# Driverless counterbalanced pallet stacker

## Who needs it, and why
- Factories that carry pallets from production lines to a store, day and night.
- They run the trucks themselves and pay for the repairs.
- Line-end tables have frames down to the floor, so only the forks may pass under a load.

## What it must do
- Carry 1,200 kg at a load centre of 600 mm.
- Take pallets of 1,200 x 800 mm from the 800 side, through an entry 100 mm high.
- Set them down on surfaces up to 1,350 mm high.
- Travel laden at 0.9 m/s or more on the main route.
- Use short ramps of 5%; routes can fix which way the load faces.
- Work an 8-hour shift, topped up in pauses from the site's 24 V, 100 A chargers.
- Find its way without marks in the floor.
- Let a person take over and drive by hand. The handle stands 400 N at its grips.

## Limits
- 1,450 mm from tail to fork face, 1,100 mm wide.
- Doorways are 2,200 mm high.
- With the forks down, nothing above 1,500 mm but sensors, lamps and their slim supports, so that a person can see over it.
- 2,500 kg empty, for the goods lift.
- Indoors, 5 to 40 °C; rain drips at the dock doors where it charges.
- Fork carriage to ISO 2328 class 2; safety to ISO 3691-4.

## Repairs
- Any driven wheel changed within an hour, with hand tools and a jack.
- Battery out without an overhead crane.

## Money and making
- 300 trucks a year.
- Parts and labour: €28,000 a truck.
- The maker is a plate shop with an assembly hall. No single tool may cost over €40,000, and the hall crane lifts 1,000 kg.

**Design reasoning**

**Keeping the tail down**

The load decides this truck. Pallet and forks hang ahead of the front wheels, so I put the load axle as far forward as the pallet allows. The 180 mm wheels end 10 mm behind the fork face, which leaves the load centre 700 mm ahead of the axle. The overturning moment is 1,200 x 0.7 = 840 kg m.

I need about half as much again to hold the tail down, within 2,500 kg and a short body. More weight near the mast does little, so the ballast goes aft. One slab of 794 x 435 x 180 mm lies under the battery: 488 kg. A block of about 300 kg stands on each side of the drive unit. Smaller plates lie in the tail and just ahead of the battery. Together they weigh about 1,170 kg and give some 925 kg m about the axle.

A cast-iron counterweight is the usual answer. At 7.2 against 7.85 kg/l it would be about 100 kg lighter in the same space, and it needs patterns. Flame-cut S235 plate needs none. The three loose blocks stay well under the crane's 1,000 kg, drop over 16 mm pins and are bolted with M16 from below.

With the rest of the truck I estimate 1,270 kg m, or 1.5 times the overturning moment, to be confirmed by weighing. That leaves (1,270 - 840) / 0.918 = 470 kg on the drive wheel when laden and about 1,385 kg when empty. Each load wheel carries about 14 kN, on two 6306 bearings.

**One wheel that drives, steers and brakes**

Two fixed driven wheels in the tail would need no steering gear, but the load wheels would have to be castors. A castor under 14 kN needs swing room just where the pallet stands. So a single 230 mm wheel drives and turns ±90°.

On a 5% ramp, with 1.5% rolling resistance and 3,380 kg in all, it needs 3,380 x 9.81 x 0.065 x 0.115 = 250 N m. On the level it needs under 60. A 1.5 kW motor through 28:1 gives 145 N m continuously and 335 at its peak, so a short ramp is within reach. At 2,500 rpm the truck runs at 1.07 m/s.

Steering is hardest when the truck stands empty. Scrubbing a 90 mm tread takes about 0.6 x 13,600 x 0.09 / 4 = 184 N m. The 400 W servo, through 50:1 and a 20 to 102 tooth gear pair, is rated at 250. The unit hangs in a four-point slewing bearing under a 22 mm plate. Welding pulls that plate out of flat, so its seat is faced 2 mm deep afterwards.

**Lifting high from a low mast**

A surface at 1,350 mm puts the forks' top at 1,450, plus a little to lift clear. On a single-stage mast the carriage's upper roller would then stand at about 1,900 mm, and the rails with it. A person could not see over that. Two stages, with an 800 mm stroke doubled by chains, close to 1,362 mm over the rods' screws.

Two 40 mm cylinders stand outboard of the rails, which leaves the view between the rails open. They lift 2 x (1,200 + 168) kg plus an inner mast of 89 kg: 27.7 kN, or 11 MPa. The relief valve opens at 13.5 MPa, which stalls the lift at about 1,520 kg, before the truck would tip at about 1,810. At 16 MPa the tube's hoop stress is 16 x (25² + 20²) / (25² - 20²) = 73 MPa.

The load's moment goes into rollers 346 mm apart: 11,770 x 783 / 346 / 2 = 13 kN each, with the lever taken from the chains, and about 14 with the forks. The bought combined rollers are rated at 48 kN. The rods' ends float 2.5 mm sideways, so that moment stays out of the cylinders.

The forks are bought forgings of 100 x 40 mm. At the heel each sees about 5,890 x 620 / 26,700 = 137 MPa.

**Plate, sheet and a few tools**

At 300 a year the chassis is mostly laser-cut S355, welded: a 20 mm floor, 8 mm sides and a 16 mm wall that takes the mast on eight M16 screws. The mast rails are sawn channel. An injection mould for the hood, 752 mm wide, would break the €40,000 limit, so hood and side trims are vacuum-formed ABS. Smaller pieces such as the dash and the handle's pod can carry a mould. Deck, beam and battery door are folded 2 mm sheet.

The handle's arm must hold a gas spring, bushes and wires in one slim shape. It is sand-cast in A356 round a single core. It steers by wire, and 72° of swing gives full lock.

**Power and wiring**

A lead battery would help as ballast, but it dislikes short charges and gives off gas. I take a sealed lithium iron phosphate battery of 24 V and 300 Ah. It weighs 72 kg and slides out sideways on plastic strips, onto a lift table, so it needs no overhead crane. At 100 A it fills in three hours. A folded hood keeps drips off the charging contacts.

Power controllers sit on an aluminium plate ahead of the battery, and the electronics on a tray above them. Slots in the deck let out warm air. A bolted bridge carries the motor leads over the battery. The cylinders stand still, so their hoses do too, and each port has a hose-burst valve. Only one lead follows the carriage; it runs over a pulley on the inner mast, reeved like the chains, and so keeps its length.

A lidar on a slim post looks over the closed mast. Two corner scanners and the stop buttons drop both contactors. A clear pane with a steel frame keeps a hand on the deck out of the mast.

**Building and repairing it**

The chassis is welded, faced and coated, and gets its load wheels. The drive unit goes in from below. Then come the mast, the three ballast blocks, the hydraulics and electronics, the battery, the deck and covers, the sensor post and last the forks.

For a new drive wheel, the load wheels are chocked, since the only brake leaves the floor. The truck is jacked at its anti-tip pads and the camera's bezel comes off. The five bolts are reached through a window behind it. Steered across, the wheel drops out through the floor. A cover on the left side opens on fuses, contactors and power pack.

**Check against the brief**

- 1,200 kg at 600 mm: met by calculation, factor 1.5; a tilt test must confirm it.
- Pallet entry: met; the forks' top lies at 50 mm when lowered, the entry's at 100.
- Surfaces at 1,350 mm: met; about 1,510 is left when the limit switch acts.
- Speed: met drive end first, 1.07 m/s against 0.9. Missed where the main route climbs: with the load uphill the truck goes up forks first, at 0.3 m/s. Load-wheel brakes and a safeguard for people ahead of the forks must allow more.
- 5% ramp: missed, for want of brakes on the load wheels. The torque, 250 N m, is under the peak of 335 but over the continuous 145, so the motor's heating on a climb at 0.3 m/s must be worked out. With the load uphill the drive wheel needs a friction of about 0.30 to stand and nearly 0.4 to climb; to be tested. Brakes don't help it climb: if the grip falls short, its tread or the weight on it must change.
- 8-hour shift: to be tested; 7.2 kWh allows an average of 900 W even without a top-up. The charging contacts suit the site's 24 V and 100 A.
- No floor marks, hand driving and 400 N on the handle: to be tested.
- Tail to fork face 1,288 mm (limit 1,450), width 1,000 (1,100), height 1,946 (2,200), closed mast 1,362 (1,500): met. Whether the width stays within 1,100 with braked load wheels is still to be shown.
- Mass: met. The first estimate was 1,900 kg; the pieces add up to about 2,180 of the 2,500 allowed, without the load wheels' brakes.
- 5 to 40 °C and drips: to be tested.
- ISO 2328 class 2: met, 407 mm over the carriage. ISO 3691-4: missed in its braking. Both safety scanners stand at the tail, and none looks ahead of the forks; a scanner or another safeguard for people there must be added. The rest is to be assessed.
- Drive wheel in an hour: to be tested. Battery without a crane: met.
- €28,000, and €40,000 for a tool: not costed; quotes for parts, labour and each mould must settle both. Plate ballast, formed covers and bought forks serve them.
- Hall crane: met; the heaviest lift is about 500 kg.

The weak spot is braking. Only the drive wheel is braked, and it is light when laden. Forks first, I estimate a grip of only 6% of the weight, so that direction is held to 0.3 m/s, from which a stop takes about 75 mm. On a wet ramp the drive wheel alone may let 3,380 kg slide, so both load wheels must get spring-applied brakes, in wider housings, before release, at a cost in money and upkeep. The model doesn't have these yet; it still shows unbraked load wheels in narrower housings. To hold the laden truck on 5% without the drive wheel, each brake needs 3,380 x 9.81 x 0.05 x 0.09 / 2 = 75 N m at its wheel, and more to stop it there. Still to be worked out are that larger torque, a brake that gives it within the height of a 180 mm wheel and the 50 mm that the width limit leaves on each side, and its mounting, leads and control. Tests must then show that the laden truck stops and parks on a wet 5% ramp, and that a stop forks first on the level with the load raised doesn't lift its tail. The load must also stay uphill on every ramp, which ties the routes.

design.py (build123d, millimetres) builds the pieces and their assembly, and ends with product, the parts list, where each made piece names the folder of its shop programs. Its other words: bodies: what moves as one, the first standing still; joins: how the copies of a body hold; joints: a tree, each at 0 in the pose drawn; stops: copies that meet at the end of a range; loops: pins that close a linkage; couples: gears, screws, belts and cables; rolls: how it runs on the floor; cables: drawn only; order: each copy with the way it comes from, and how far; show: about six seconds of the product at work; along: threaded on before the wire is fixed; yearly: how many are made in a year; spec: the ratings, loads, sizes and flows of such a product; drives: what moves each axis; tools: tool points with their payload; unit: two parts of one bought reducer or screw. Part 1 of 6:

FILE: design.py
"""Counterbalanced pallet stacker AGV. x runs across the truck, y toward the fork tips, z up; the forks stand 380 above their lowest place."""
from functools import cache
from math import acos, atan, cos, degrees, hypot, pi, radians, sin, tan

from build123d import *


CLEAR = {3: 3.4, 4: 4.5, 5: 5.5, 6: 6.6, 8: 9, 10: 11, 12: 13.5, 16: 17.5, 20: 22}
PITCH = {3: 0.5, 4: 0.7, 5: 0.8, 6: 1, 8: 1.25, 10: 1.5, 12: 1.75, 16: 2, 20: 2.5}
PANEL_HOLE = 22.3  # IEC 60947-5-1 panel devices
SHEET, DOWEL_FIT = 2, 0.02
EDGE_BREAK = 0.3  # on the cut edges that a hand meets; the programs cut it, and the solids leave it out
WALL, DRAFT = 3, 2  # of the mouldings
ROOT_R = WALL / 2  # in their inside corners

# Chassis
HALF, SIDE_T = 410, 8
INSIDE = HALF - SIDE_T
BOTTOM, FLOOR_T = 50, 20
FLOOR = BOTTOM + FLOOR_T
SEAM, FRONT, SIDE_TOP = -40, 680, 850
BULKHEAD_T, BULKHEAD_TOP, REAR_BULKHEAD, MID_BULKHEAD = 6, 765, 115, 325
WALL_T = 16
HATCH_Z = (118, 776)
SERVICE_Y, SERVICE_Z, SERVICE_LAP, SERVICE_SCREW_Y = (354, 642), [(220, 470), (535, 750)], 24, (400, 596)  # two windows in the left side
BRIDGE_X, BRIDGE_T, BRIDGE_SCREWS = (-150, 70), 5, [(-120, 750), (40, 750)]
CLAMP_Y, CLAMP_H, CLAMP_SCREW_X, PHASE_X, MOTOR_LEAD_X = 140, 14, 42, (-20, 0, 20), (-10, 10, 30)
BUSH_HOLE, SENSOR_HOLE, ENCODER_LEAD = 24, 20, (-200, 112)
ENTRY_HALF, ENTRY_Z, ENTRY_LINER = 27, 834, 3
WHEEL_WINDOW = (-42, 42, 76, 132)
SKIRT_Y, SKIRT_T, SKIRT_TOP, HUMP_TOP = -268, 6, 258, 328
SKIRT_KNEE, SKIRT_SWEEP, SKIRT_R, SKIRT_RUN, SKIRT_CORNER_R = 174, 14, 700, 127, 90
HUMP = [(84, HUMP_TOP, 30), (176, SKIRT_TOP, 110)]
COVER_HALF = 376  # skirt, hood and top cover end here, under the side trims
TRIM_SCREW_Y, TRIM_SCREW_Z = -68, (204, 728)
DECK_SCREWS = [(15, 836), (385, 836)]
SIDE_SCREWS = [(342, 714), (405, 94), (655, 697)]
SHELF_Z, SHELF_HALF, SHELF_Y, SHELF_LEDGE, LEDGE_REAR, LEDGE_T = 520, 378, (338, 646), 45, 375, 12
TRAY_Z, TRAY_Y, TRAY_LEDGE = 805, (372, 660), 22
SHELF_SCREWS, SHELF_HOLES = [(368, 410), (368, 627)], [(-10, 460), (250, 460), (286, 460)]
TRAY_SCREWS = [(389, 420), (389, 630)]
PAD_AT, PAD_SIZE, PAD_SCREW = (300, -145), (130, 56, 20), 40

# Wheel housings and load wheels
AXLE_Y, LOAD_WHEEL_D, LOAD_WHEEL_W, LOAD_HUB_D, WHEEL_PIN_D = 890, 180, 80, 130, 30
AXLE_Z = LOAD_WHEEL_D / 2
TYRE_GAP = 10  # from the tread to the step behind it, and to a pallet that is home on the forks
LEG_T, LEG_Y, LEG_TOP = 20, (480, 930), 150
LEG_X = INSIDE - LEG_T
TRACK_HALF, CHEEK_T, CHEEK_Y = 500, 12, 690
CHEEK_X = TRACK_HALF - CHEEK_T
LOAD_WHEEL_X = (INSIDE + CHEEK_X) / 2
STEP_Y, STEP_BOTTOM, STEP_TOP, RISER_Y, RISER_T = 545, 66, 116, (730, 762), 6
WHEEL_BEARING = (30, 72, 19)  # 6306
KEEPER_T, KEEPER_SCREW, KEEPER_RISE, KEEPER_BITE = 6, 18, 18, 4

# Drive and steering
STEER_Y, DRIVE_WHEEL_D, DRIVE_WHEEL_W, DRIVE_HUB_D = -28, 230, 90, 170
DRIVE_Z = DRIVE_WHEEL_D / 2
WELL_R, WELL_RUN = 133, 30
DRIVE_PLATE_T, DRIVE_PLATE_HALF, DRIVE_PLATE_REAR, WEB_T, TAIL_HALF = 22, 170, -165, 12, 80
SEAT_D, SEAT_CUT = 252, 2  # the slewing ring's seat is faced after welding
DRIVE_PLATE_Z = HUMP_TOP - DRIVE_PLATE_T
SEAT_Z = DRIVE_PLATE_Z + SEAT_CUT
SLEW_BORE, SLEW_OD, SLEW_RACE, SLEW_H, SLEW_INNER_R, SLEW_OUTER_R = 135, 248, 192, 28, 79, 113
SLEW_Z = SEAT_Z - SLEW_H
MODULE, RING_TEETH, PINION_TEETH, RING_T, BACKLASH = 2.5, 102, 20, 21, 0.15
RING_Z, RING_SPIGOT = SLEW_Z - RING_T, (SLEW_BORE - 0.04, 4)
PINION_ANGLE, PINION_SHAFT, PINION_KEY, KEYWAY_DEPTH, PINION_HUB = 143, 22, 6, 2.8, (36, 31)
GEAR_CENTRES = MODULE * (RING_TEETH + PINION_TEETH) / 2
SERVO_AT = (GEAR_CENTRES * cos(radians(PINION_ANGLE)), STEER_Y + GEAR_CENTRES * sin(radians(PINION_ANGLE)))
SERVO_PILOT, SERVO_BOLT_R, SERVO_BOLT_ANGLE, SERVO_RATIO, SERVO_H = 56, 45, 30, 50, 269
GEARBOX_PILOT, LAYSHAFT_X, HELICAL_RATIO, BEVEL_RATIO = 120, 69, 2.8, 10
HELICAL_R = LAYSHAFT_X / (1 + HELICAL_RATIO)
WHEEL_BOLT_R, WHEEL_SPIGOT, WHEEL_WEB = 42.5, 60, (-5, 10)
SHAFT_BEARINGS = [(40, 68, 19, 25), (30, 55, 17, 99)]  # 32008 and 32006: bore, outside, width, and distance from the wheel's middle
MOTOR_D, MOTOR_Z, MOTOR_H, MOTOR_FLANGE_D, MOTOR_FLANGE_T, MOTOR_SHAFT = 130, SEAT_Z - 1, 250, 176, 12, 19
INPUT_BORE, INPUT_FIT, INPUT_KEY, INPUT_KEYWAY, INPUT_Z = 16, 0.025, 5, 2.3, (DRIVE_WHEEL_D + 7, RING_Z + 4)  # the gearbox's pinion on the motor's shaft: H6/r6, key DIN 6885
MOTOR_RPM = 2500
MOTOR_BOSS_D, MOTOR_BOSS_H, MOTOR_SEAL_W = 56, 8, 7  # the shaft seal sits in the bearing's bore, on the side of the gearbox's oil
BRAKE_D, BRAKE_H, BRAKE_BOLT_R, ENCODER_BOLT = 128, 48, 56, 32
STEER_STOP_R, STEER_STOP_ANGLE = 101, -18
DOWEL_ANGLE, DOWEL_DEPTH, DOWEL_SLOT = 30, 14, (10.1, 8.1)
FLAG_R, FLAG_W, FLAG_T, FLAG_STEP, FLAG_GAP = 99, 30, 25, (86, 12), 3
CENTRE_SENSOR_Y, LEAD_HOLE = STEER_Y + FLAG_R + FLAG_GAP + 9, (130, -135)

# Ballast
BLOCK_T, FRONT_BALLAST_Y, FRONT_BALLAST_HALF = 110, (334, 434), 390
BALLAST_X, BALLAST_Y, BALLAST_R, BALLAST_LIFT_Y = DRIVE_PLATE_HALF + 3, REAR_BULKHEAD - 4, 12, -15
INNER_BALLAST = [(-218, FLOOR, 12), (-218, 325, 20), (-136, 395, 40), (-134, 540, 400), (-118, 704, 12), (-66, 704, 12), (-66, BULKHEAD_TOP, 12)]  # follows the hood and the dash
OUTER_BALLAST = [(-104, FLOOR, 12), (-104, 520, 200), (-62, BULKHEAD_TOP, 12)]  # follows the trim
UPPER_BALLAST, BALLAST_NOTCH = (102, -10, 345, 700), (78, 410)
MIDDLE_T, MIDDLE_HALF, MIDDLE_TOP, BAY_Y = 180, 397, 505, (REAR_BULKHEAD + BULKHEAD_T + MID_BULKHEAD) / 2
REAR_BOLT_Y, REAR_PIN_Y, MIDDLE_BOLT_X, MIDDLE_PIN_X, MIDDLE_LIFT_X = (-120, 70), (-185, 10), 320, 220, 200
BALLAST_PIN_D, BALLAST_PIN_HOLE = 16, 16.5

# Mast
RAIL_W, RAIL_H, RAIL_T, RAIL_Y = 103, 38, 12, 725
RAIL_FRONT, ROLLER_Y = RAIL_Y + RAIL_W, RAIL_Y + RAIL_W / 2
OUTER_X, INNER_X, CARRIAGE_X = 325, 284, 243  # backs of the rails, and outer face of the roller plates
FOOT_T, OUTER_TOP, INNER_TOP, CROWN_T = 12, 1300, 1500, 35
FOOT = FLOOR + FOOT_T
STROKE, RAISED = 800, 190
TIE_T, TIE_H, TIE_Z = 20, 100, (170, 690)
TIE_FRONT = FRONT + TIE_T
MAST_BOLT_X = (120, 255)
INNER_TIE_Z, INNER_ROLLER_Z, CARRIAGE_ROLLER_Z = 320, (315, 675), (503, 849)
ROLLER_D, ROLLER_W, STUB_D, STUB_BORE, STUB_BEVEL, STUB_COLLAR, ROLLER_SHIM = 78.5, 23, 40, 30, 6, 4, 1
SIDE_ROLLER, SIDE_PLAY = (8, 20, 14), 0.3  # axle, diameter and width; shimmed to this play from the web
SIDE_ROLLER_AT = OUTER_X - RAIL_T - INNER_X - SIDE_PLAY - SIDE_ROLLER[1] / 2
RAM_X, RAM_Y, BORE, TUBE_OD, ROD_D, HEAD_OD = 355, 770, 40, 50, 30, 58
TUBE_Z, PORT_Z, STAY_Z = (370, 1262), 345, 1190
MOUTH_D, MOUTH_L, LEAD_IN, ROD_SEAT, ROD_BUSH, ROD_SLEEVE, ROD_FLOAT, WASHER_T = 42, 27, 3.5, 6, (34, 40), 17, 2.5, 3
ROD_SLEEVE_L = CROWN_T + 2  # longer than the thickest plate, so that the screw never clamps the crown
HEAD_SOCKET, HEAD_H, GLAND_THREAD, GLAND_FLANGE, GLAND_NOSE = 12, 40, 45, 10, 14
GLAND_Z = TUBE_Z[1] - HEAD_SOCKET + HEAD_H
PISTON_H, O_RING, O_RING_SEAT, PORT_FLAT, PORT_FLAT_W, PORT_SEAL_T = 50, (17, 2.5), 1.9, 4, 28, 1.5
BREATHER_Z = TUBE_Z[1] - GLAND_NOSE - 7
ROD_Z = TUBE_Z[1] - GLAND_NOSE - STROKE + RAISED
CHAIN_X, CHAIN_D, SHEAVE_Y, SHEAVE_Z, SHEAVE_R, SHEAVE_W, SHEAVE_PIN_D, LUG_T = 190, 14, 762, 1442, 45, 30, 25, 12
SHEAVE_TRACK, SHEAVE_ROOT_R = 22, 1  # between the flanges, and at their roots
ANCHOR_Z, ANCHOR_SIZE, ANCHOR_BOLT, ANCHOR_RISE = 1095, (76, 36, 30), 22, 30
LOOP_X, LOOP_Z, PULLEY_Y, PULLEY_R, PULLEY_W, PULLEY_LUG_SCREW = -126, 1160, 766, 49, 22, 12
PANE_HALF, PANE_Z, PANE_T, PANE_BOSS, PANE_SCREWS = 335, (916, 1080), 4, (24, 27), [(313, 972), (313, 1056)]
PANE_FRAME_T, PANE_FRAME_W = 12, (30, 44, 14)  # its lower, side and upper bars lie behind deck, rails and beam
ENCODER_Y, NOZZLE_Y, NOZZLE_H, WIRE_END_L = 784, 801, 88, 25

# Carriage (ISO 2328 class 2A) and forks
BAR_T, BAR_HALF, CARRIAGE_H, LIP, LIP_T, LIP_STOCK = 20, 360, 407, 13, 16, 2
FORK_Z, FORK_T, FORK_W, FORK_L, FORK_X, FORK_TIP, HOOK_RISE = 390, 40, 100, 1200, 230, 14, 76
BAR_Z = FORK_Z + HOOK_RISE
BAR_TOP = BAR_Z + CARRIAGE_H
LOWER_BAR_H, UPPER_BAR_H, NOTCH_X, FORK_STOP = 194, 170, (130, 180, FORK_X, 280), (342, BAR_TOP - 40)
NOTCH_W, LOCK_PIN_D, LOCK_THREAD, LOCK_PITCH = 16, 15, 18, 1.5  # the notches of ISO 2328 class 2, and the forks' latch pins
FORK_FACE = AXLE_Y + LOAD_WHEEL_D / 2 + TYRE_GAP
BAR_Y = FORK_FACE - FORK_T - BAR_T
ROLLER_PLATE_T, BACK_BAR_Z, BACK_BAR_T = 20, 590, 20
PALLET_SWITCH_X, PALLET_SWITCH_Z, TIP_SENSOR_Y = 30, (500, 540), (1122, 1146)
HOOK_PLAY, HOOK_T, FLAP_REACH, SHOE_Z, TIP_SENSOR_Z, GROOVE = 0.8, 12, 20, 4, 24, 6
GROOVE_WAY = [(20, 320), (20, 20), (1060, 29), (1085, 21), (1110, 21)]
PAYLOAD, LOAD_CENTRE, RELIEF_BAR, DESIGN_BAR = 1200, 600, 135, 160

# Beam, post and sensor head
BEAM_HALF, BEAM_Y, BEAM_Z = 420, 640, (1086, 1208)
TIE_MID = FRONT + TIE_T / 2
BEAM_LAMP_X, LINE_LAMP_X, BEAM_SCREW_X = 396, 372, 150
CONDUIT_X, CONDUIT_D, BEAM_LEAD_Y, LINE_LEAD_X, LIMIT_LEAD_X = -262, 28, 662, 327, 110
POST, POST_WALL, POST_Y, POST_FOOT_T, POST_TOP, POST_BOLT_X = 40, 3, 497, 16, 1808, (50, 84)
POST_Z = BEAM_Z[1] + POST_FOOT_T
EYE_Y, EYE_SHANK, WARNING_Z, POST_LEAD_Z = 669, 27, 1604, 1176
BOX_HALF, BOX_Y, BOX_H, HEAD_PLATE_T, BOX_SCREW_Y = 60, (363, 550), 74, 8, (400, 520)
LIDAR_Y, LIDAR_D, LIDAR_WINDOW_H, LIDAR_BOLT, STRIP_AT = 420, 94, 62, 38, (30, 32)
TOP_CAMERA_Z, TOP_CAMERA_HALF, TOP_CAMERA_TILT, HANGER_T, HANGER_SCREW_X = 1722, 37, 35, 3, 20

# Deck, hood and covers
SLOPE, DECK_Z0, DECK_KNEE, DECK_REAR, DECK_FRONT, CHEEK_BOTTOM = 9.6, 897, 300, -7, 666, 822
DECK_TOP = DECK_Z0 + DECK_KNEE * tan(radians(SLOPE))
DECK_SHIM = (30, 25, 2)  # takes up the deck's clearance between the side plates
DECK_HALF = INSIDE - DECK_SHIM[2]
PANEL_HALF, PANEL_V = 350, (6, 296)
PANEL_SCREWS = [(338, 40), (338, 265)]
SCREEN_AT, SCREEN_SIZE = (-35, 185), (200, 140, 8)
BUTTON_X, BUTTON_V, PILOT_AT = (108, 185, 262), 155, (-5, 42)
STOP_AT, ANTENNA_AT = (306, 896), (-100, 625)
ISOLATOR_AT, COVER_SCREW = (228, -41), (305, -26)
KNOB_HOLE, KNOB_RISE, KNOB_SKIRT, KNOB_STROKE = 46, 6, 5, 10  # the isolator's knob sinks through top cover and hood
HOOD_T, HOOD_BOTTOM, HOOD_RIM, HOOD_GAP, HOOD_GAP_TOP = 3.6, 240, -12, 84, 450
# x; y of the lower band; z of the crease; y of the face at 500, 700 and 840 high
HOOD_ROWS = [(0, -259, 320, -142, -138, -124), (70, -259, 322, -144, -138, -124), (140, -257, 330, -149, -137, -121), (210, -248, 349, -151, -135, -115),
             (270, -234, 375, -151, -131, -107), (320, -200, 399, -149, -125, -97), (355, -167, 416, -144, -117, -88), (390, -131, 432, -125, -104, -74)]
DASH = [(70, 712, 900), (222, 728, 70), (262, 838, 12), (130, 846, 900)]
DASH_BACK, DASH_NOSE, DASH_R, DASH_LEAN, DASH_Z, BRACKET_T = -78, -131, 1900, 5, 786, 5
HOOD_SEAT = SHEET + HOOD_T
KNOB_THREAD = [HOOD_SEAT + BRACKET_T + KNOB_RISE + KNOB_SKIRT + run for run in (0, 16)]  # above the isolator's case
DASH_GAP, DASH_BROW, DASH_DISH, DASH_DEPTH = 2, 13, 5, 70
GAUGE_X, KEY_X, SOCKET_X, DASH_SCREWS, DASH_SEAT = -100, 92, 186, [(22, 740), (22, 816)], 14
TRIM_X, TRIM_T, TRIM_R = 405, 3, 24
TRIM_KNEE, TRIM_LEAN, TRIM_TOP, TRIM_FACETS = (-158, 520), 10, (-89, 900), (66, 36, 24)
DOOR_Y, DOOR_Z, DOOR_RISE, LATCH_AT, LATCH_SIZE, CATCH_AT = (30, 330), (108, 805), 14, (160, 769), (126, 28), (296, 838)
DOOR_LIP, BUFFER_AT_Z = 16, 625
RETAINER_SCREWS = [(125, 788), (305, 788)]
VENT_Z, VENT_SIZE, VENT_PITCH, VENTS = 924, (60, 6), 80, 8
GUARD_AT, GUARD_W, GUARD_OUT, GUARD_Z, GUARD_T, GUARD_BACK = 343, 84, 100, (122, 160, 196, 243), 3, 12
GUARD_FOOT, GUARD_BOLTS = 98, [(33, 109), (33, 172)]
GUARD_NOTCH = (-69, 13, 25)  # in the cap's sides: middle, width and height
SCANNER_BOLT, SCANNER_GAP, CAP_SCREWS = (21, 220), 3, [(-6.5, 204), (-6.5, 226)]
BEZEL_HALF, BEZEL_Z, BEZEL_OUT, BEZEL_SCREW, LOW_CAMERA_AT, HOLDER_T = 86, (52, 138), 30, 58, (22, 92), 4
CHARGE_AT, CHARGE_SIZE, CHARGE_BOLT, CONTACT_Z, RAIN_Z = (35, 442), (140, 140, 70), 55, 24, 572
CHARGE_LEAD_Y = 92

# Tiller; heights along the arm are measured from its hinge
TILLER_Y, TILLER_Z, TILLER_LEAN, TILLER_DROP = -194, 388, 2.5, 80
TILLER_SWING, STEER_LOCK = 72, 90  # steering is by wire: full swing gives full lock, and the horns stay clear of the covers
ARM_REAR, ARM_FRONT, ARM_WALL, ARM_DRAFT, FOOT_R, FOOT_HALF, HINGE_PIN_D, HORN_X = 30, 18, 7, 4, 38, 62, 16, 172
ARM = [(FOOT_HALF - 3, 0), (FOOT_HALF - 3, 26, 30), (41, 66, 90), (41, 500, 120), (58, 541, 50), (188, 598, 55), (203, 668, 150), (203, 708, 22), (HORN_X, 732, 12), (HORN_X, 636, 32), (52, 612, 14), (24, 574, 8)]
POD = [(23, 575.5, 8), (51, 614, 14), (47, 660, 100), (47, 742, 10)]
POD_SPLIT, THROTTLE_Z, GRIP_Y, GRIP_Z, GRIP_LEAN, GRIP_ROD_D, GRIP_ROD_L = -15, 718, 8, 703, 10, 10, 165
POD_FACE, POD_BACK = (-ARM_REAR, 6), (ARM_FRONT, 3)  # y and edge radius
CONTROL_Z, CONTROL_SCREWS = (645, 735), [(-18, 655), (18, 655)]
HINGE_SEAT_D, HINGE_JOURNAL_D = HINGE_PIN_D + 0.03, HINGE_PIN_D - 0.025  # s6 in the lugs, f7 in the bushes
HINGE_SENSOR, HINGE_SENSOR_SCREWS, HINGE_LEAD, MAGNET_X = (48, 8), [(8, 16), (0, -18)], (18, -8), 32
WING_WALL, WING_POCKET = 2.5, [(6.5, 0), (32.5, 0), (28, 14.5, 20), (14, 24.5, 8), (7, 25, 2)]
KEY_D, TILLER_KEYS = 16, [(-20, 720), (20, 720), (0, 694)]  # lift, lower and horn
ARM_SCREWS = [(35, 110), (35, 300), (35, 490), (183, 635)]
ARM_ROOM = [(30, 85, 20), (30, 505, 60), (52, 548, 40), (179, 603, 12), (177, 624, 8), (56, 604, 10), (29, 566, 10), (13, 562, 6), (13, 590)]
ARM_COVER = [(39.5, 92, 6), (39.5, 500, 110), (57, 543, 50), (186, 600, 45), (193, 644, 6), (174, 644, 5), (170, 633, 8), (45, 611, 10), (30, 672, 6)]
TURRET_D, TURRET_T, SPINDLE_D, HOUSING_D, HOUSING_FLANGE, HOUSING_BOLT_R, HOUSING_BOTTOM = 88, 13, 25, 56, 6, 37, 244
TURRET_Z = HUMP_TOP + HOUSING_FLANGE + 1
SWIVEL_BEARING, SWIVEL_LOW, SWIVEL_STOP_R = (25, 47, 12), 268, 55  # 6005
TILLER_LUG_GAP, SPRING_EYE, SPRING_TOP, BUFFER_Z = 11, (-16, -15), (5, 230), (46, 66)
LIP_ANGLE = 32  # the foot's shell ends in a radial face, this far below the hinge, which is the arm's lower stop
COWL_SCREW, COWL_R, COWL_SPLIT = (100, -145), 85, 58

# Battery, hydraulics and electrics
SLIDE_SIZE, SLIDE_RAMP, SLIDE_Y, SLIDE_SCREW_X = (740, 30, 10), 60, (BAY_Y - 60, BAY_Y + 60), 300
BATTERY_SIZE, BATTERY_AT, BUFFER_T = (792, 190, 240), (4, BAY_Y, MIDDLE_TOP + SLIDE_SIZE[2]), 10
PLUG_AT, PLUG_SIZE, PLUG_POLE, SOCKET_H = (335, BAY_Y, 690), (34, 80, 50), 20, 30
PUMP_Y, PUMP_BOLT, PUMP_PAD_T, PUMP_AXIS = 560, (25, 72), 10, 78
PUMP_H, PRESSURE_AT, PRESSURE_H = 150, (-27, 3), 45
FLANGE_BOLTS = [(51, 59), (-51, 59), (51, -59), (-51, -59)]
SHELF_T, TRAY_T = 8, 6
BOARD_AT, BOARD_SIZE, BOARD_HOLE, BOARD_T, STANDOFF_H = (130, 420), (120, 80), (55, 35), 1.6, 10
BOARD_PLUGS = {name: (20 * (k % 5 - 2), 31 if k > 4 else -31) for k, name in enumerate(("supply", "bus", "buttons", "key", "pilot", "beam", "warning", "horn", "charge"))}
# Bought electric units: length, width, height, terminals, centre
SHELF_UNITS = {"Main fuse": (110, 36, 35, 4, (-285, 356)), "Main contactor": (90, 60, 75, 3, (-295, 435)), "Safety contactor": (90, 60, 75, 3, (-295, 520)), "Drive fuses": (110, 36, 35, 5, (-285, 600)),  # behind the service cover
               "Key relay": (144, 40, 45, 8, (-125, 400)), "Pre-charge relay": (72, 40, 45, 3, (-160, 458)), "Converter": (144, 56, 40, 8, (-120, 520)), "Steering controller": (126, 70, 45, 7, (-120, 605)),
               "Traction controller": (180, 140, 70, 10, (70, 565)), "Pump controller": (150, 120, 55, 8, (268, 560)), "Minus bar": (126, 24, 20, 7, (290, 356))}
TRAY_UNITS = {"Navigation computer": (190, 130, 58, 8, (-235, 530)), "Safety controller": (226, 100, 60, 26, (8, 530)), "Ethernet switch": (108, 66, 35, 6, (180, 600)),
              "Wireless client": (80, 56, 30, 2, (310, 600)), "Horn": (50, 50, 32, 1, (40, 628)), "Charge contactor": (76, 52, 50, 3, (290, 470))}
JUNCTION = (90, 40, 36, 5, (LOOP_X + 36, PULLEY_Y + PULLEY_R))
EAR, EAR_T = 7, 4

UP, DOWN, LEFT, RIGHT, AFT, FORE = (0, 0, 1), (0, 0, -1), (-1, 0, 0), (1, 0, 0), (0, -1, 0), (0, 1, 0)
SIDES = (1, -1)
STAND, HANG = (Align.CENTER, Align.CENTER, Align.MIN), (Align.CENTER, Align.CENTER, Align.MAX)
SLOPE_PLANE = Plane((0, 0, DECK_Z0), RIGHT, (0, -sin(radians(SLOPE)), cos(radians(SLOPE))))


# ---------------------------------------------------------------- Sketch and placing helpers

def outline(*corners):
    """A closed outline through corners (u, v) or (u, v, radius)."""
    with BuildSketch() as sketch:
        Polygon(*[corner[:2] for corner in corners], align=None)
        for u, v, radius in (corner for corner in corners if len(corner) > 2):
            fillet(sketch.vertices().sort_by_distance((u, v, 0))[0], radius)
    return sketch.sketch


def frame(u0, u1, v0, v1, radius=0):
    """A rectangle between its edges."""
    return outline(*[(u, v, radius) if radius else (u, v) for u, v in ((u0, v0), (u1, v0), (u1, v1), (u0, v1))])


def paired(*corners):
    """Corners or places on the right, and their mirror images on the left."""
    return [*corners, *[(-corner[0], *corner[1:]) for corner in reversed(corners)]]


def around(radius, count, start=0, centre=(0, 0)):
    return [(centre[0] + radius * cos(radians(start + 360 * k / count)), centre[1] + radius * sin(radians(start + 360 * k / count))) for k in range(count)]


def holes(d, *places):
    with Locations(*places):
        Circle(d / 2, mode=Mode.SUBTRACT)


def aim(point, way):
    """A place whose z axis points along way."""
    return Plane(tuple(point), z_dir=way).location


def bore(d, depth, way, *points):
    """Holes that start at the points and run along way."""
    with Locations(*[aim(point, way) for point in points]):
        Cylinder(d / 2, depth, align=STAND, mode=Mode.SUBTRACT)


def peg(d, length, way, *points):
    with Locations(*[aim(point, way) for point in points]):
        Cylinder(d / 2, length, align=STAND)


def block(x0, x1, y0, y1, z0, z1, mode=Mode.ADD):
    with Locations(((x0 + x1) / 2, (y0 + y1) / 2, (z0 + z1) / 2)):
        Box(abs(x1 - x0), abs(y1 - y0), abs(z1 - z0), mode=mode)


def turned(*profile):
    """Revolves a half section of (radius, z) corners about z."""
    with BuildSketch(Plane.XZ) as half:
        add(outline(*profile))
    revolve(half.sketch, Axis.Z)


def flange(start, end, t, high, wings=(0, 0)):
    """A square fold upward, inside radius t, on an edge of a sheet that lies left of start-end. Wings lengthen its flat part past the fold."""
    start, end = Vector(start), Vector(end)
    across = Plane(end, (end - start).normalized().cross(Vector(UP)), start - end)
    with BuildPart() as fold:
        with BuildSketch(across):
            with Locations((0, 2 * t)):
                Circle(2 * t)
                Circle(t, mode=Mode.SUBTRACT)
            add(frame(0, 2 * t, 0, 2 * t), mode=Mode.INTERSECT)
            add(frame(t, 2 * t, 2 * t, high))
        extrude(amount=(end - start).length)
        if any(wings):
            with BuildSketch(across.offset(-wings[1])):
                add(frame(t, 2 * t, 3 * t, high))
            extrude(amount=(end - start).length + sum(wings))
    return fold.part


def pan(u0, u1, v0, v1, t, high):
    """A sheet folded up on four sides, to these outside sizes, with closed corners."""
    a, b, c, d = u0 + 2 * t, u1 - 2 * t, v0 + 2 * t, v1 - 2 * t
    extrude(frame(a, b, c, d), t)
    add([flange((a, c), (b, c), t, high), flange((b, d), (a, d), t, high)])
    add([flange((b, c), (b, d), t, high, (2 * t, 2 * t)), flange((a, d), (a, c), t, high, (2 * t, 2 * t))])


def gear(teeth):
    """Involute teeth, 20 degrees, with a gap centred on +x."""
    pitch = MODULE * teeth / 2
    base, root, tip = pitch * cos(radians(20)), pitch - 1.25 * MODULE, pitch + MODULE
    involute = lambda r: tan(acos(base / r)) - acos(base / r)
    half = lambda r: (pi * MODULE / 2 - BACKLASH) / (2 * pitch) + involute(pitch) - involute(max(r, base))
    start = max(root, base)
    flank = [start, start + 0.4 * (tip - start), tip]
    spot = lambda r, angle: (r * cos(angle), r * sin(angle))
    edges = []
    for k in range(teeth):
        middle, following = 2 * pi * (k + 0.5) / teeth, 2 * pi * (k + 1.5) / teeth
        for way in SIDES:
            edges.append(Edge.make_three_point_arc(*[spot(r, middle + way * half(r)) for r in flank]))
            if root < base:
                edges.append(Edge.make_line(spot(root, middle + way * half(root)), spot(base, middle + way * half(base))))
        edges.append(Edge.make_line(spot(tip, middle - half(tip)), spot(tip, middle + half(tip))))
        edges.append(Edge.make_line(spot(root, middle + half(root)), spot(root, following - half(root))))
    with BuildSketch() as sketch:
        add(Face(Wire.combine(edges)[0]))
    return sketch.sketch


def level(z):
    return Pos(0, 0, z)


def lengthwise(x, t=0, side=1):
    """Stands a flat piece drawn in (y, z) from x outward, on the right (1) or left (-1)."""
    return Plane.YZ.offset(x if side > 0 else -x - t).location


def crosswise(y):
    """Stands a flat piece drawn in (x, z) with its front face at y."""
    return Plane.XZ.offset(-y).location


def slope_z(y, under=0):
    return DECK_Z0 + y * tan(radians(SLOPE)) - under / cos(radians(SLOPE))


def on_slope(x, v, lift=0):
    return SLOPE_PLANE.location * Pos(x, v, lift)


def skirt_line(inset, reach=COVER_HALF):
    """The right half of the skirt in plan, from its first bend out along the corner facet."""
    knee = Vector(SKIRT_KNEE, SKIRT_Y)
    corner = knee + Vector(SKIRT_RUN, 0).rotate(Axis.Z, SKIRT_SWEEP)
    knee += Vector(-tan(radians(SKIRT_SWEEP / 2)), 1) * inset
    corner += Vector(-tan(radians((45 - SKIRT_SWEEP) / 2)), 1).rotate(Axis.Z, SKIRT_SWEEP) * inset
    end = reach - inset * sin(radians(45))
    return [(knee.X, knee.Y, SKIRT_R - inset), (corner.X, corner.Y, SKIRT_CORNER_R - inset), (end, corner.Y + end - corner.X)]


def guard_place(side):
    """On the skirt's corner facet: x along it, y into the truck."""
    x, y = skirt_line(0, GUARD_AT)[-1]
    return Pos(side * x, y, 0) * Rot(0, 0, 45 * side)


SLEW_BOLTS = around(SLEW_OUTER_R, 6, 0, (0, STEER_Y))
SLEW_DOWELS = around(SLEW_OUTER_R, 2, DOWEL_ANGLE, (0, STEER_Y))
SERVO_BOLTS = around(SERVO_BOLT_R, 4, SERVO_BOLT_ANGLE, SERVO_AT)
HOUSING_BOLTS = around(HOUSING_BOLT_R, 3, 30, (0, TILLER_Y))
STEER_STOPS = paired(around(STEER_STOP_R, 1, STEER_STOP_ANGLE, (0, STEER_Y))[0])
SWIVEL_STOP = Vector(TILLER_LUG_GAP / 2 + LUG_T + 8, SWIVEL_STOP_R).rotate(Axis.Z, -TILLER_SWING)
SWIVEL_STOPS = paired((SWIVEL_STOP.X, TILLER_Y + SWIVEL_STOP.Y))
PAD_SCREWS = paired(*around(PAD_SCREW, 2, 45, PAD_AT))
BALLAST_BOLTS, BALLAST_PINS = [paired(*[(BALLAST_X + BLOCK_T / 2, y) for y in rear], (x, BAY_Y)) for rear, x in ((REAR_BOLT_Y, MIDDLE_BOLT_X), (REAR_PIN_Y, MIDDLE_PIN_X))]
SLIDE_SCREWS = paired(*[(SLIDE_SCREW_X, y) for y in SLIDE_Y])
PUMP_BOLTS = paired(*[(PUMP_BOLT[0], PUMP_Y + way * PUMP_BOLT[1]) for way in SIDES])
MAST_BOLTS = paired(*[(x, z + TIE_H / 2) for x in MAST_BOLT_X for z in TIE_Z])
ANCHOR_BOLTS = paired(*[(CHAIN_X + way * ANCHOR_BOLT, ANCHOR_Z + ANCHOR_SIZE[2] / 2) for way in SIDES])
CHARGE_BOLTS = [(CHARGE_AT[0] + u * CHARGE_BOLT, CHARGE_AT[1] + v * CHARGE_BOLT) for u in SIDES for v in SIDES]
CONTACT_SCREWS = paired(*[(40, way * CONTACT_Z) for way in SIDES])
RAIN_SCREWS = [(CHARGE_AT[0] + u * 45, RAIN_Z + 22) for u in SIDES]
BOARD_HOLES = [(u * BOARD_HOLE[0], v * BOARD_HOLE[1]) for u in SIDES for v in SIDES]
LIDAR_BOLTS = [(u * LIDAR_BOLT, LIDAR_Y + v * LIDAR_BOLT) for u in SIDES for v in SIDES]
ENCODER_SCREWS = paired((48, ENCODER_Y))
SERVICE_SCREWS = [(y, z) for y in SERVICE_SCREW_Y for z in (SERVICE_Z[0][0] - SERVICE_LAP / 2, *[top + SERVICE_LAP / 2 for _, top in SERVICE_Z])]
MOTOR_SCREWS = around(SLEW_INNER_R, 6, 60)  # the first two also hold the steering flag
WALL_LEADS = [*paired((RAM_X, PORT_Z)), ENCODER_LEAD]
CLAMP_SCREWS = paired((CLAMP_SCREW_X, CLAMP_Y))
LIMIT_SCREWS = [(40, TIE_MID), (80, TIE_MID)]
PULLEY_LUG_SCREWS = [(LOOP_X + (PULLEY_W + LUG_T) / 2, PULLEY_Y + way * PULLEY_LUG_SCREW) for way in SIDES]
GRIPS = [Pos(0, GRIP_Y, GRIP_Z) * Rot(0, 0, turn) * Pos(HORN_X, 0, 0) * Rot(0, GRIP_LEAN - 90, 0) for turn in (0, 180)]
GRIP_REACH = (HORN_X - POD[-1][0]) / cos(radians(GRIP_LEAN))


def keeper_screws(y, z, pin_d):
    return [(y + way * KEEPER_SCREW, z + pin_d / 2 - KEEPER_BITE + KEEPER_RISE) for way in SIDES]


def ears(unit):
    length, (x, y) = unit[0], unit[4]
    return [(x + way * (length / 2 + EAR), y) for way in SIDES]


# ---------------------------------------------------------------- Chassis: one weldment

@cache
def make_floor():
    with BuildPart() as floor:
        with BuildSketch():
            add(outline(*paired(*skirt_line(SKIRT_T), (INSIDE - 6, TRIM_KNEE[0] + TRIM_FACETS[0]), (INSIDE - 6, SEAM), (INSIDE, SEAM), (INSIDE, LEG_Y[0]), (LEG_X, LEG_Y[0]), (LEG_X, RAIL_FRONT))))
            with Locations((0, STEER_Y - WELL_RUN / 2)):  # steered across and unbolted, the drive wheel drops out here
                SlotCenterToCenter(WELL_RUN, 2 * WELL_R, 90, mode=Mode.SUBTRACT)
            holes(90, (0, TILLER_Y))  # reaches the tiller's nut and sensor from below
            holes(30, *paired((RAM_X, RAM_Y)))  # room for the cylinders' screws
            holes(BALLAST_PIN_D - DOWEL_FIT, *BALLAST_PINS)
            holes(10, *PAD_SCREWS)
            holes(8, *PUMP_BOLTS)
        extrude(amount=FLOOR_T)
        with Locations(*[aim((*at, 0), DOWN) for at in BALLAST_BOLTS]):
            CounterSinkHole(CLEAR[16] / 2, 17.92, counter_sink_angle=90)
    return floor.part


def side_outline():
    with BuildSketch() as sketch:
        add(outline((SEAM, BOTTOM), (FRONT, BOTTOM), (FRONT, SIDE_TOP, 12), (SEAM, SIDE_TOP)))
        holes(CLEAR[6], *DECK_SCREWS)
    return sketch.sketch


@cache
def make_right_side():
    with BuildPart() as side:
        with BuildSketch():
            add(side_outline())
            add(frame(REAR_BULKHEAD + BULKHEAD_T, MID_BULKHEAD, *HATCH_Z, 4), mode=Mode.SUBTRACT)
            holes(8, *RETAINER_SCREWS)
            holes(6, CATCH_AT, *SIDE_SCREWS)
        extrude(amount=SIDE_T)
    return side.part


@cache
def make_left_side():
    with BuildPart() as side:
        with BuildSketch():
            add(side_outline())
            with Locations((CHARGE_LEAD_Y, CHARGE_AT[1])):
                SlotOverall(56, 22, rotation=90, mode=Mode.SUBTRACT)
            holes(8, *CHARGE_BOLTS)
            for span in SERVICE_Z:  # the lower window reaches the power pack and its filler, the upper one fuses and contactors
                add(frame(*SERVICE_Y, *span, 30), mode=Mode.SUBTRACT)
            holes(6, *RAIN_SCREWS, *SERVICE_SCREWS)
        extrude(amount=SIDE_T)
    return side.part


@cache
def make_bulkhead():
    with BuildPart() as bulkhead:
        with BuildSketch():
            add(frame(-INSIDE, INSIDE, FLOOR, BULKHEAD_TOP))
            holes(6, *BRIDGE_SCREWS)
        extrude(amount=BULKHEAD_T)
    return bulkhead.part


def entry_notch(inset):
    """The mast's leads lie in this notch of the front wall, so that the deck lifts off free of them."""
    left, right, low = CONDUIT_X - ENTRY_HALF + inset, CONDUIT_X + ENTRY_HALF - inset, ENTRY_Z - 10 + inset
    return outline((left, low, 6 - inset), (right, low, 6 - inset), (right, SIDE_TOP), (left, SIDE_TOP))


@cache
def make_front_wall():
    with BuildPart() as wall:
        with BuildSketch():
            add(outline(*paired((LEG_X, FLOOR), (LEG_X, LEG_TOP), (INSIDE, LEG_TOP), (INSIDE, SIDE_TOP))))
            holes(CLEAR[16], *MAST_BOLTS)
            holes(BUSH_HOLE, *WALL_LEADS)  # hoses, and the height encoder's lead
            add(entry_notch(0), mode=Mode.SUBTRACT)
        extrude(amount=WALL_T)
    return wall.part


@cache
def make_service_cover():
    with BuildPart() as cover:
        with BuildSketch():
            add(frame(SERVICE_Y[0] - SERVICE_LAP / 2, SERVICE_Y[1] + SERVICE_LAP / 2, SERVICE_Z[0][0] - SERVICE_LAP, SERVICE_Z[1][1] + SERVICE_LAP, 12))
            holes(CLEAR[6], *SERVICE_SCREWS)
        extrude(amount=SHEET)
    return cover.part


@cache
def make_cable_bridge():
    t, (left, right) = BRIDGE_T, BRIDGE_X
    rear, front = REAR_BULKHEAD + t, MID_BULKHEAD + BULKHEAD_T - t
    with BuildPart() as bridge:  # keeps the motors' leads off the battery; drawn upside down
        with BuildSketch():
            add(frame(-right, -left, rear, front))
            holes(5, *CLAMP_SCREWS)
        extrude(amount=t)
        add([flange((-right, rear), (-left, rear), t, 40), flange((-left, front), (-right, front), t, 40)])
        bore(CLEAR[6], front - rear + 4 * t, FORE, *[(-x, rear - 2 * t, BULKHEAD_TOP + 2 * t - z) for x, z in BRIDGE_SCREWS])
    return bridge.part


@cache
def make_skirt():
    with BuildPart() as skirt:
        extrude(outline(*paired(*skirt_line(0))[3:], *skirt_line(0), *reversed(skirt_line(SKIRT_T)), *reversed(paired(*skirt_line(SKIRT_T))[3:])), HUMP_TOP)
        with BuildSketch(Plane.XZ):
            add(outline(*paired((HALF, BOTTOM), (HALF, SKIRT_TOP), *reversed(HUMP))))
        extrude(amount=-SKIRT_Y, mode=Mode.INTERSECT)
        bore(5, SKIRT_T, FORE, *[(x, SKIRT_Y, LOW_CAMERA_AT[1] + 25) for x in (BEZEL_SCREW, -BEZEL_SCREW)])
        with BuildSketch(Plane.XZ.offset(-SKIRT_Y)):  # behind the camera's bezel: reaches the drive wheel's bolts
            add(frame(*WHEEL_WINDOW, 8))
        extrude(amount=-SKIRT_T, mode=Mode.SUBTRACT)
        for side in SIDES:
            with Locations(guard_place(side)):
                bore(6, SKIRT_T, FORE, *[(x, 0, z) for x, z in paired(*GUARD_BOLTS)])
                bore(SENSOR_HOLE, SKIRT_T, FORE, (0, 0, SCANNER_BOLT[1]))
    return skirt.part


def drilled_drive_plate():
    with BuildPart() as plate:
        with BuildSketch():
            add(outline(*paired((TAIL_HALF, SKIRT_Y + SKIRT_T), (TAIL_HALF, DRIVE_PLATE_REAR, 10), (DRIVE_PLATE_HALF, DRIVE_PLATE_REAR), (DRIVE_PLATE_HALF, REAR_BULKHEAD))))
            holes(MOTOR_FLANGE_D + 4, (0, STEER_Y))
            holes(HOUSING_D, (0, TILLER_Y))
            holes(SERVO_PILOT, SERVO_AT)
            holes(BUSH_HOLE, *paired(LEAD_HOLE))
            holes(CLEAR[10], *SLEW_BOLTS)
            holes(8 + DOWEL_FIT, *SLEW_DOWELS)
            holes(10, *STEER_STOPS, *SWIVEL_STOPS)
            holes(6, *SERVO_BOLTS, *HOUSING_BOLTS, *paired(COWL_SCREW), *paired((26, CENTRE_SENSOR_Y)))
        extrude(amount=DRIVE_PLATE_T)
    return plate.part


@cache
def make_drive_plate():
    with BuildPart() as plate:
        add(drilled_drive_plate())
        with BuildSketch(), Locations(SLEW_DOWELS[1]):  # one dowel locates the slewing ring; the other, in a slot, only clocks it
            SlotOverall(*DOWEL_SLOT, rotation=DOWEL_ANGLE)
        extrude(amount=DRIVE_PLATE_T, mode=Mode.SUBTRACT)
        bore(SEAT_D, SEAT_CUT, UP, (0, STEER_Y, 0))
    return plate.part


@cache
def make_drive_web():
    with BuildPart() as web:
        extrude(frame(DRIVE_PLATE_REAR, REAR_BULKHEAD, FLOOR, DRIVE_PLATE_Z), WEB_T)
    return web.part


@cache
def make_trim_tab():
    with BuildPart() as tab:
        with BuildSketch():
            add(frame(TRIM_SCREW_Y - 9, SEAM + 30, -15, 15, 5))
            holes(6, (TRIM_SCREW_Y, 0))
        extrude(amount=BULKHEAD_T)
    return tab.part


def ledge(width, span, screws):
    with BuildPart() as bar:
        with BuildSketch():
            add(frame(INSIDE - width, INSIDE, *span))
            holes(6, *screws)
        extrude(amount=LEDGE_T)
    return bar.part


@cache
def make_shelf_ledge():
    return ledge(SHELF_LEDGE, (LEDGE_REAR, SHELF_Y[1]), SHELF_SCREWS)


@cache
def make_tray_ledge():
    return ledge(TRAY_LEDGE, TRAY_Y, TRAY_SCREWS)


@cache
def make_leg():
    with BuildPart() as leg:
        with BuildSketch():
            add(outline((LEG_Y[0], BOTTOM), (LEG_Y[1], BOTTOM, 45), (LEG_Y[1], LEG_TOP, 25), (LEG_Y[0], LEG_TOP)))
            holes(WHEEL_PIN_D, (AXLE_Y, AXLE_Z))
            holes(8, *keeper_screws(AXLE_Y, AXLE_Z, WHEEL_PIN_D))
        extrude(amount=LEG_T)
    return leg.part


@cache
def make_wheel_cheek():
    with BuildPart() as cheek:
        with BuildSketch():
            add(outline((CHEEK_Y, STEP_BOTTOM), (RISER_Y[1], STEP_BOTTOM, 60), (AXLE_Y - 70, BOTTOM, 60), (LEG_Y[1], BOTTOM, 45), (LEG_Y[1], LEG_TOP, 25), (RISER_Y[1], LEG_TOP, 8), (RISER_Y[0], STEP_TOP, 8), (CHEEK_Y, STEP_TOP)))
            holes(WHEEL_PIN_D, (AXLE_Y, AXLE_Z))
        extrude(amount=CHEEK_T)
    return cheek.part


@cache
def make_wheel_step():
    with BuildPart() as step:
        front = AXLE_Y - LOAD_WHEEL_D / 2 - TYRE_GAP
        extrude(outline((HALF, STEP_Y), (TRACK_HALF, STEP_Y + 25, 95), (TRACK_HALF, CHEEK_Y), (CHEEK_X, CHEEK_Y), (CHEEK_X, front), (INSIDE, front), (INSIDE, FRONT), (HALF, FRONT)), STEP_TOP - STEP_BOTTOM)
    return step.part


@cache
def make_wheel_riser():
    with BuildPart() as riser:
        extrude(frame(0, CHEEK_X - INSIDE, 0, hypot(RISER_Y[1] - RISER_Y[0], LEG_TOP - STEP_TOP) - RISER_T), RISER_T)
    return riser.part


@cache
def make_door_rail():
    with BuildPart() as rail:
        extrude(frame(DOOR_Y[0], DOOR_Y[1], 0, DOOR_RISE + 1 - SHEET), SHEET)
        add(flange((DOOR_Y[1], DOOR_RISE + 1 - SHEET), (DOOR_Y[0], DOOR_RISE + 1 - SHEET), SHEET, DOOR_LIP))
    return rail.part


# ---------------------------------------------------------------- Ballast, pads and load wheels

def ballast_holes(t, top, lifts, bolts=(), pins=()):
    """In a slab drawn upright: tapped holes for the crane's eye bolts, and tapped holes and pilot holes in the sole."""
    bore(20, 45, AFT, *[(u, top, t / 2) for u in lifts])
    for u in bolts:
        bore(16, 44, FORE, (u, FLOOR, t / 2))
    for u in pins:
        with Locations(aim((u, FLOOR, t / 2), AFT)):
            CounterSinkHole(BALLAST_PIN_HOLE / 2, BALLAST_PIN_D / 2 + 4, 26, counter_sink_angle=90)


@cache
def make_inner_ballast():
    with BuildPart() as slab:  # inner, outer and upper slab are welded into one block on each side of the drive unit
        extrude(outline((BALLAST_Y, BULKHEAD_TOP, BALLAST_R), (BALLAST_Y, FLOOR, BALLAST_R), *INNER_BALLAST), BLOCK_T, UP)
        ballast_holes(BLOCK_T, BULKHEAD_TOP, [BALLAST_LIFT_Y], REAR_BOLT_Y, REAR_PIN_Y)
    return slab.part

@cache
def make_outer_ballast():
    (y, z), r = BALLAST_NOTCH, BALLAST_R
    with BuildPart() as slab:  # on the left, the charging leads rise in its notch
        extrude(outline((y, BULKHEAD_TOP, r), (y, z, r), (BALLAST_Y, z, r), (BALLAST_Y, FLOOR, r), *OUTER_BALLAST), BLOCK_T, UP)
        ballast_holes(BLOCK_T, BULKHEAD_TOP, [BALLAST_LIFT_Y])
    return slab.part


@cache
def make_upper_ballast():
    near, _, low, high = UPPER_BALLAST
    with BuildPart() as slab:  # reaches in over the drive plate
        extrude(frame(0, BALLAST_X - near, low, high, 6), BLOCK_T)
    return slab.part


@cache
def make_middle_ballast():
    with BuildPart() as slab:  # fills the battery's bay under the battery
        extrude(frame(-MIDDLE_HALF, MIDDLE_HALF, FLOOR, MIDDLE_TOP, BALLAST_R), MIDDLE_T)
        ballast_holes(MIDDLE_T, MIDDLE_TOP, *[(x, -x) for x in (MIDDLE_LIFT_X, MIDDLE_BOLT_X, MIDDLE_PIN_X)])
        bore(6, 20, AFT, *[(x, MIDDLE_TOP, MIDDLE_T / 2 + BAY_Y - y) for x, y in SLIDE_SCREWS])
    return slab.part


@cache
def make_tail_ballast():
    rear, front = SKIRT_Y + SKIRT_T + 5, DRIVE_PLATE_REAR - 4
    with BuildPart() as plate:
        extrude(outline((50, rear, 8), (DRIVE_PLATE_HALF, rear + 3, 8), (DRIVE_PLATE_HALF, front, 8), (50, front, 8)), BLOCK_T)
    return plate.part


@cache
def make_front_ballast():
    with BuildPart() as plate:
        extrude(frame(-FRONT_BALLAST_HALF, FRONT_BALLAST_HALF, *FRONT_BALLAST_Y, 14), BLOCK_T)
    return plate.part


@cache
def make_anti_tip_pad():
    with BuildPart() as pad:  # also the jacking point for a change of the drive wheel
        extrude(frame(-PAD_SIZE[0] / 2, PAD_SIZE[0] / 2, -PAD_SIZE[1] / 2, PAD_SIZE[1] / 2, 22), PAD_SIZE[2])
        with Locations(*[(way * PAD_SCREW, 0, PAD_SIZE[2]) for way in SIDES]):
            CounterSinkHole(CLEAR[10] / 2, 11.2, counter_sink_angle=90)
    return pad.part


@cache
def make_load_hub():
    _, outside, width = WHEEL_BEARING
    r, seat, half = LOAD_HUB_D / 2, outside / 2 - 0.015, LOAD_WHEEL_W / 2
    end = [(seat - 4, half - width), (seat, half - width), (seat, half - 1), (seat + 1, half), (r - 1.5, half), (r, half - 1.5)]
    with BuildPart() as hub:
        turned(*end, *[(radius, -z) for radius, z in reversed(end)])
    return hub.part


@cache
def make_bearing_spacer():
    half = LOAD_WHEEL_W / 2 - WHEEL_BEARING[2]
    with BuildPart() as spacer:
        turned((15.5, -half), (20, -half), (20, half), (15.5, half))
    return spacer.part


def kept_pin(d, length):
    """A pin whose groove, below z = 0, takes a keeper plate."""
    r, neck = d / 2 - 0.01, d / 2 - KEEPER_BITE - 0.3
    with BuildPart() as pin:
        turned((0, -12), (r - 1, -12), (r, -11), (r, -KEEPER_T - 0.2), (neck, -KEEPER_T - 0.2), (neck, 0.1), (r, 0.1), (r, length - 1), (r - 1, length), (0, length))
    return pin.part


@cache
def make_wheel_pin():
    return kept_pin(WHEEL_PIN_D, TRACK_HALF - LEG_X)


@cache
def make_keeper():
    with BuildPart() as keeper:
        with BuildSketch():
            add(frame(-30, 30, 0, KEEPER_RISE + 12, 3))
            holes(CLEAR[8], *paired((KEEPER_SCREW, KEEPER_RISE)))
        extrude(amount=KEEPER_T)
    return keeper.part


# ---------------------------------------------------------------- Drive wheel and steering gears

@cache
def make_drive_hub():
    r, half, (near, far) = DRIVE_HUB_D / 2, DRIVE_WHEEL_W / 2, WHEEL_WEB
    with BuildPart() as hub:
        turned((WHEEL_SPIGOT / 2, near), (r - 14, near), (r - 11, near - 3), (r - 11, -half), (r - 1.5, -half), (r, -half + 1.5), (r, half - 1.5), (r - 1.5, half),
               (r - 11, half), (r - 11, far + 3), (r - 14, far), (WHEEL_SPIGOT / 2 + 1, far), (WHEEL_SPIGOT / 2, far - 1))
        bore(CLEAR[10], far - near, UP, *[(*at, near) for at in around(WHEEL_BOLT_R, 5)])
    return hub.part


@cache
def make_ring_gear():
    spigot, top = RING_SPIGOT[0] / 2, RING_T + RING_SPIGOT[1]
    with BuildPart() as ring:
        extrude(gear(RING_TEETH), RING_T)
        turned((0, RING_T), (spigot, RING_T), (spigot, top - 1), (spigot - 1, top), (0, top))
        bore(GEARBOX_PILOT, top, UP, (0, 0, 0))
        bore(CLEAR[10], RING_T, UP, *[(*at, 0) for at in around(SLEW_INNER_R, 4, 45)])
    return ring.part


@cache
def make_steering_pinion():
    hub, high = PINION_HUB
    with BuildPart() as pinion:
        extrude(gear(PINION_TEETH), RING_T)
        peg(hub, high, UP, (0, 0, 0))
        with BuildSketch():
            Circle(PINION_SHAFT / 2)
            add(frame(0, PINION_SHAFT / 2 + KEYWAY_DEPTH, -PINION_KEY / 2, PINION_KEY / 2))  # DIN 6885 keyway
        extrude(amount=high, mode=Mode.SUBTRACT)
    return pinion.part


def flag_blank():
    with BuildPart() as flag:
        with BuildSketch():
            Circle(MOTOR_FLANGE_D / 2)
            add(frame(-FLAG_W / 2, FLAG_W / 2, 0, FLAG_R + 1))
            Circle(FLAG_R, mode=Mode.INTERSECT)
            holes(MOTOR_D + 2, (0, 0))
            add(frame(-52, 52, 50, FLAG_R + 1), mode=Mode.INTERSECT)
            holes(CLEAR[8], *MOTOR_SCREWS[:2])
        extrude(amount=FLAG_T)
    return flag.part


@cache
def make_steering_flag():
    start, high = FLAG_STEP
    with BuildPart() as flag:  # on the motor's flange; its nose sweeps over the drive plate, trips the centre sensor and meets the steering stops
        add(flag_blank())
        block(-FLAG_W, FLAG_W, start, FLAG_R + 1, 0, high, Mode.SUBTRACT)
    return flag.part


# ---------------------------------------------------------------- Mast

def channel():
    w = RAIL_W / 2
    return outline(*paired((w, 0), (w, RAIL_H), (w - RAIL_T, RAIL_H), (w - RAIL_T, RAIL_T)))


@cache
def make_outer_rail():
    with BuildPart() as rail:
        extrude(channel(), OUTER_TOP - FOOT)
    return rail.part


@cache
def make_inner_rail():
    with BuildPart() as rail:
        extrude(channel(), INNER_TOP - FOOT - RAISED)
        bore(STUB_D, RAIL_T, FORE, *[(0, 0, z - FOOT - RAISED) for z in INNER_ROLLER_Z])
    return rail.part


@cache
def make_mast_foot():
    with BuildPart() as foot:
        with BuildSketch():
            add(outline(*paired((LEG_X - 8, TIE_FRONT, 6), (LEG_X - 8, RAM_Y + 24), (RAM_X, RAM_Y + 30), (RAM_X, RAIL_FRONT, 6))))
            holes(16.5, *paired((RAM_X, RAM_Y)))
            holes(6, *ENCODER_SCREWS)
        extrude(amount=FOOT_T)
    return foot.part


@cache
def make_mast_tie():
    with BuildPart() as tie:
        with BuildSketch():
            add(frame(-OUTER_X - 10, OUTER_X + 10, 0, TIE_H, 5))
            holes(16, *paired(*[(x, TIE_H / 2) for x in MAST_BOLT_X]))
        extrude(amount=TIE_T)
    return tie.part


@cache
def make_top_tie():
    low, high = BEAM_Z[0] + SHEET, BEAM_Z[1] - SHEET
    with BuildPart() as tie:
        with BuildSketch():
            add(frame(-BEAM_HALF, BEAM_HALF, low, high))
            holes(12, *ANCHOR_BOLTS)
            holes(16, (LOOP_X, LOOP_Z))  # M16 x 1.5, for a cable gland
        extrude(amount=TIE_T)
        bore(10, 22, AFT, *paired(*[(x, high, TIE_T / 2) for x in (*POST_BOLT_X, LINE_LAMP_X)]))
        bore(6, 18, FORE, *paired((BEAM_SCREW_X, low, TIE_T / 2)), *[(x, low, TIE_T / 2) for x, _ in LIMIT_SCREWS])
    return tie.part


@cache
def make_tie_spacer():
    with BuildPart() as spacer:
        extrude(frame(-15, 15, 0, TIE_H - 20), RAIL_Y - TIE_FRONT)
    return spacer.part


@cache
def make_cylinder_stay():
    gap, back = TUBE_OD / 2 + 0.5, OUTER_X - RAM_X
    with BuildPart() as stay:
        with BuildSketch():
            add(outline((back, -36), (36, -36, 30), (36, 36, 30), (back, 36)))
            holes(2 * gap, (0, 0))
            add(frame(back, 0, -18, 18), mode=Mode.SUBTRACT)
        extrude(amount=SIDE_T)
    return stay.part


@cache
def make_inner_tie():
    (left, _), (right, _) = LIMIT_SCREWS
    with BuildPart() as tie:
        with BuildSketch():
            add(frame(-INNER_X + 10, INNER_X - 10, 0, TIE_H, 5))
            add(frame(left - 10, right + 10, TIE_H / 2, BEAM_Z[0] + 10 - STROKE + RAISED - INNER_TIE_Z, 5))  # trips the limit switch 18 before the end of the stroke
        extrude(amount=TIE_T)
    return tie.part
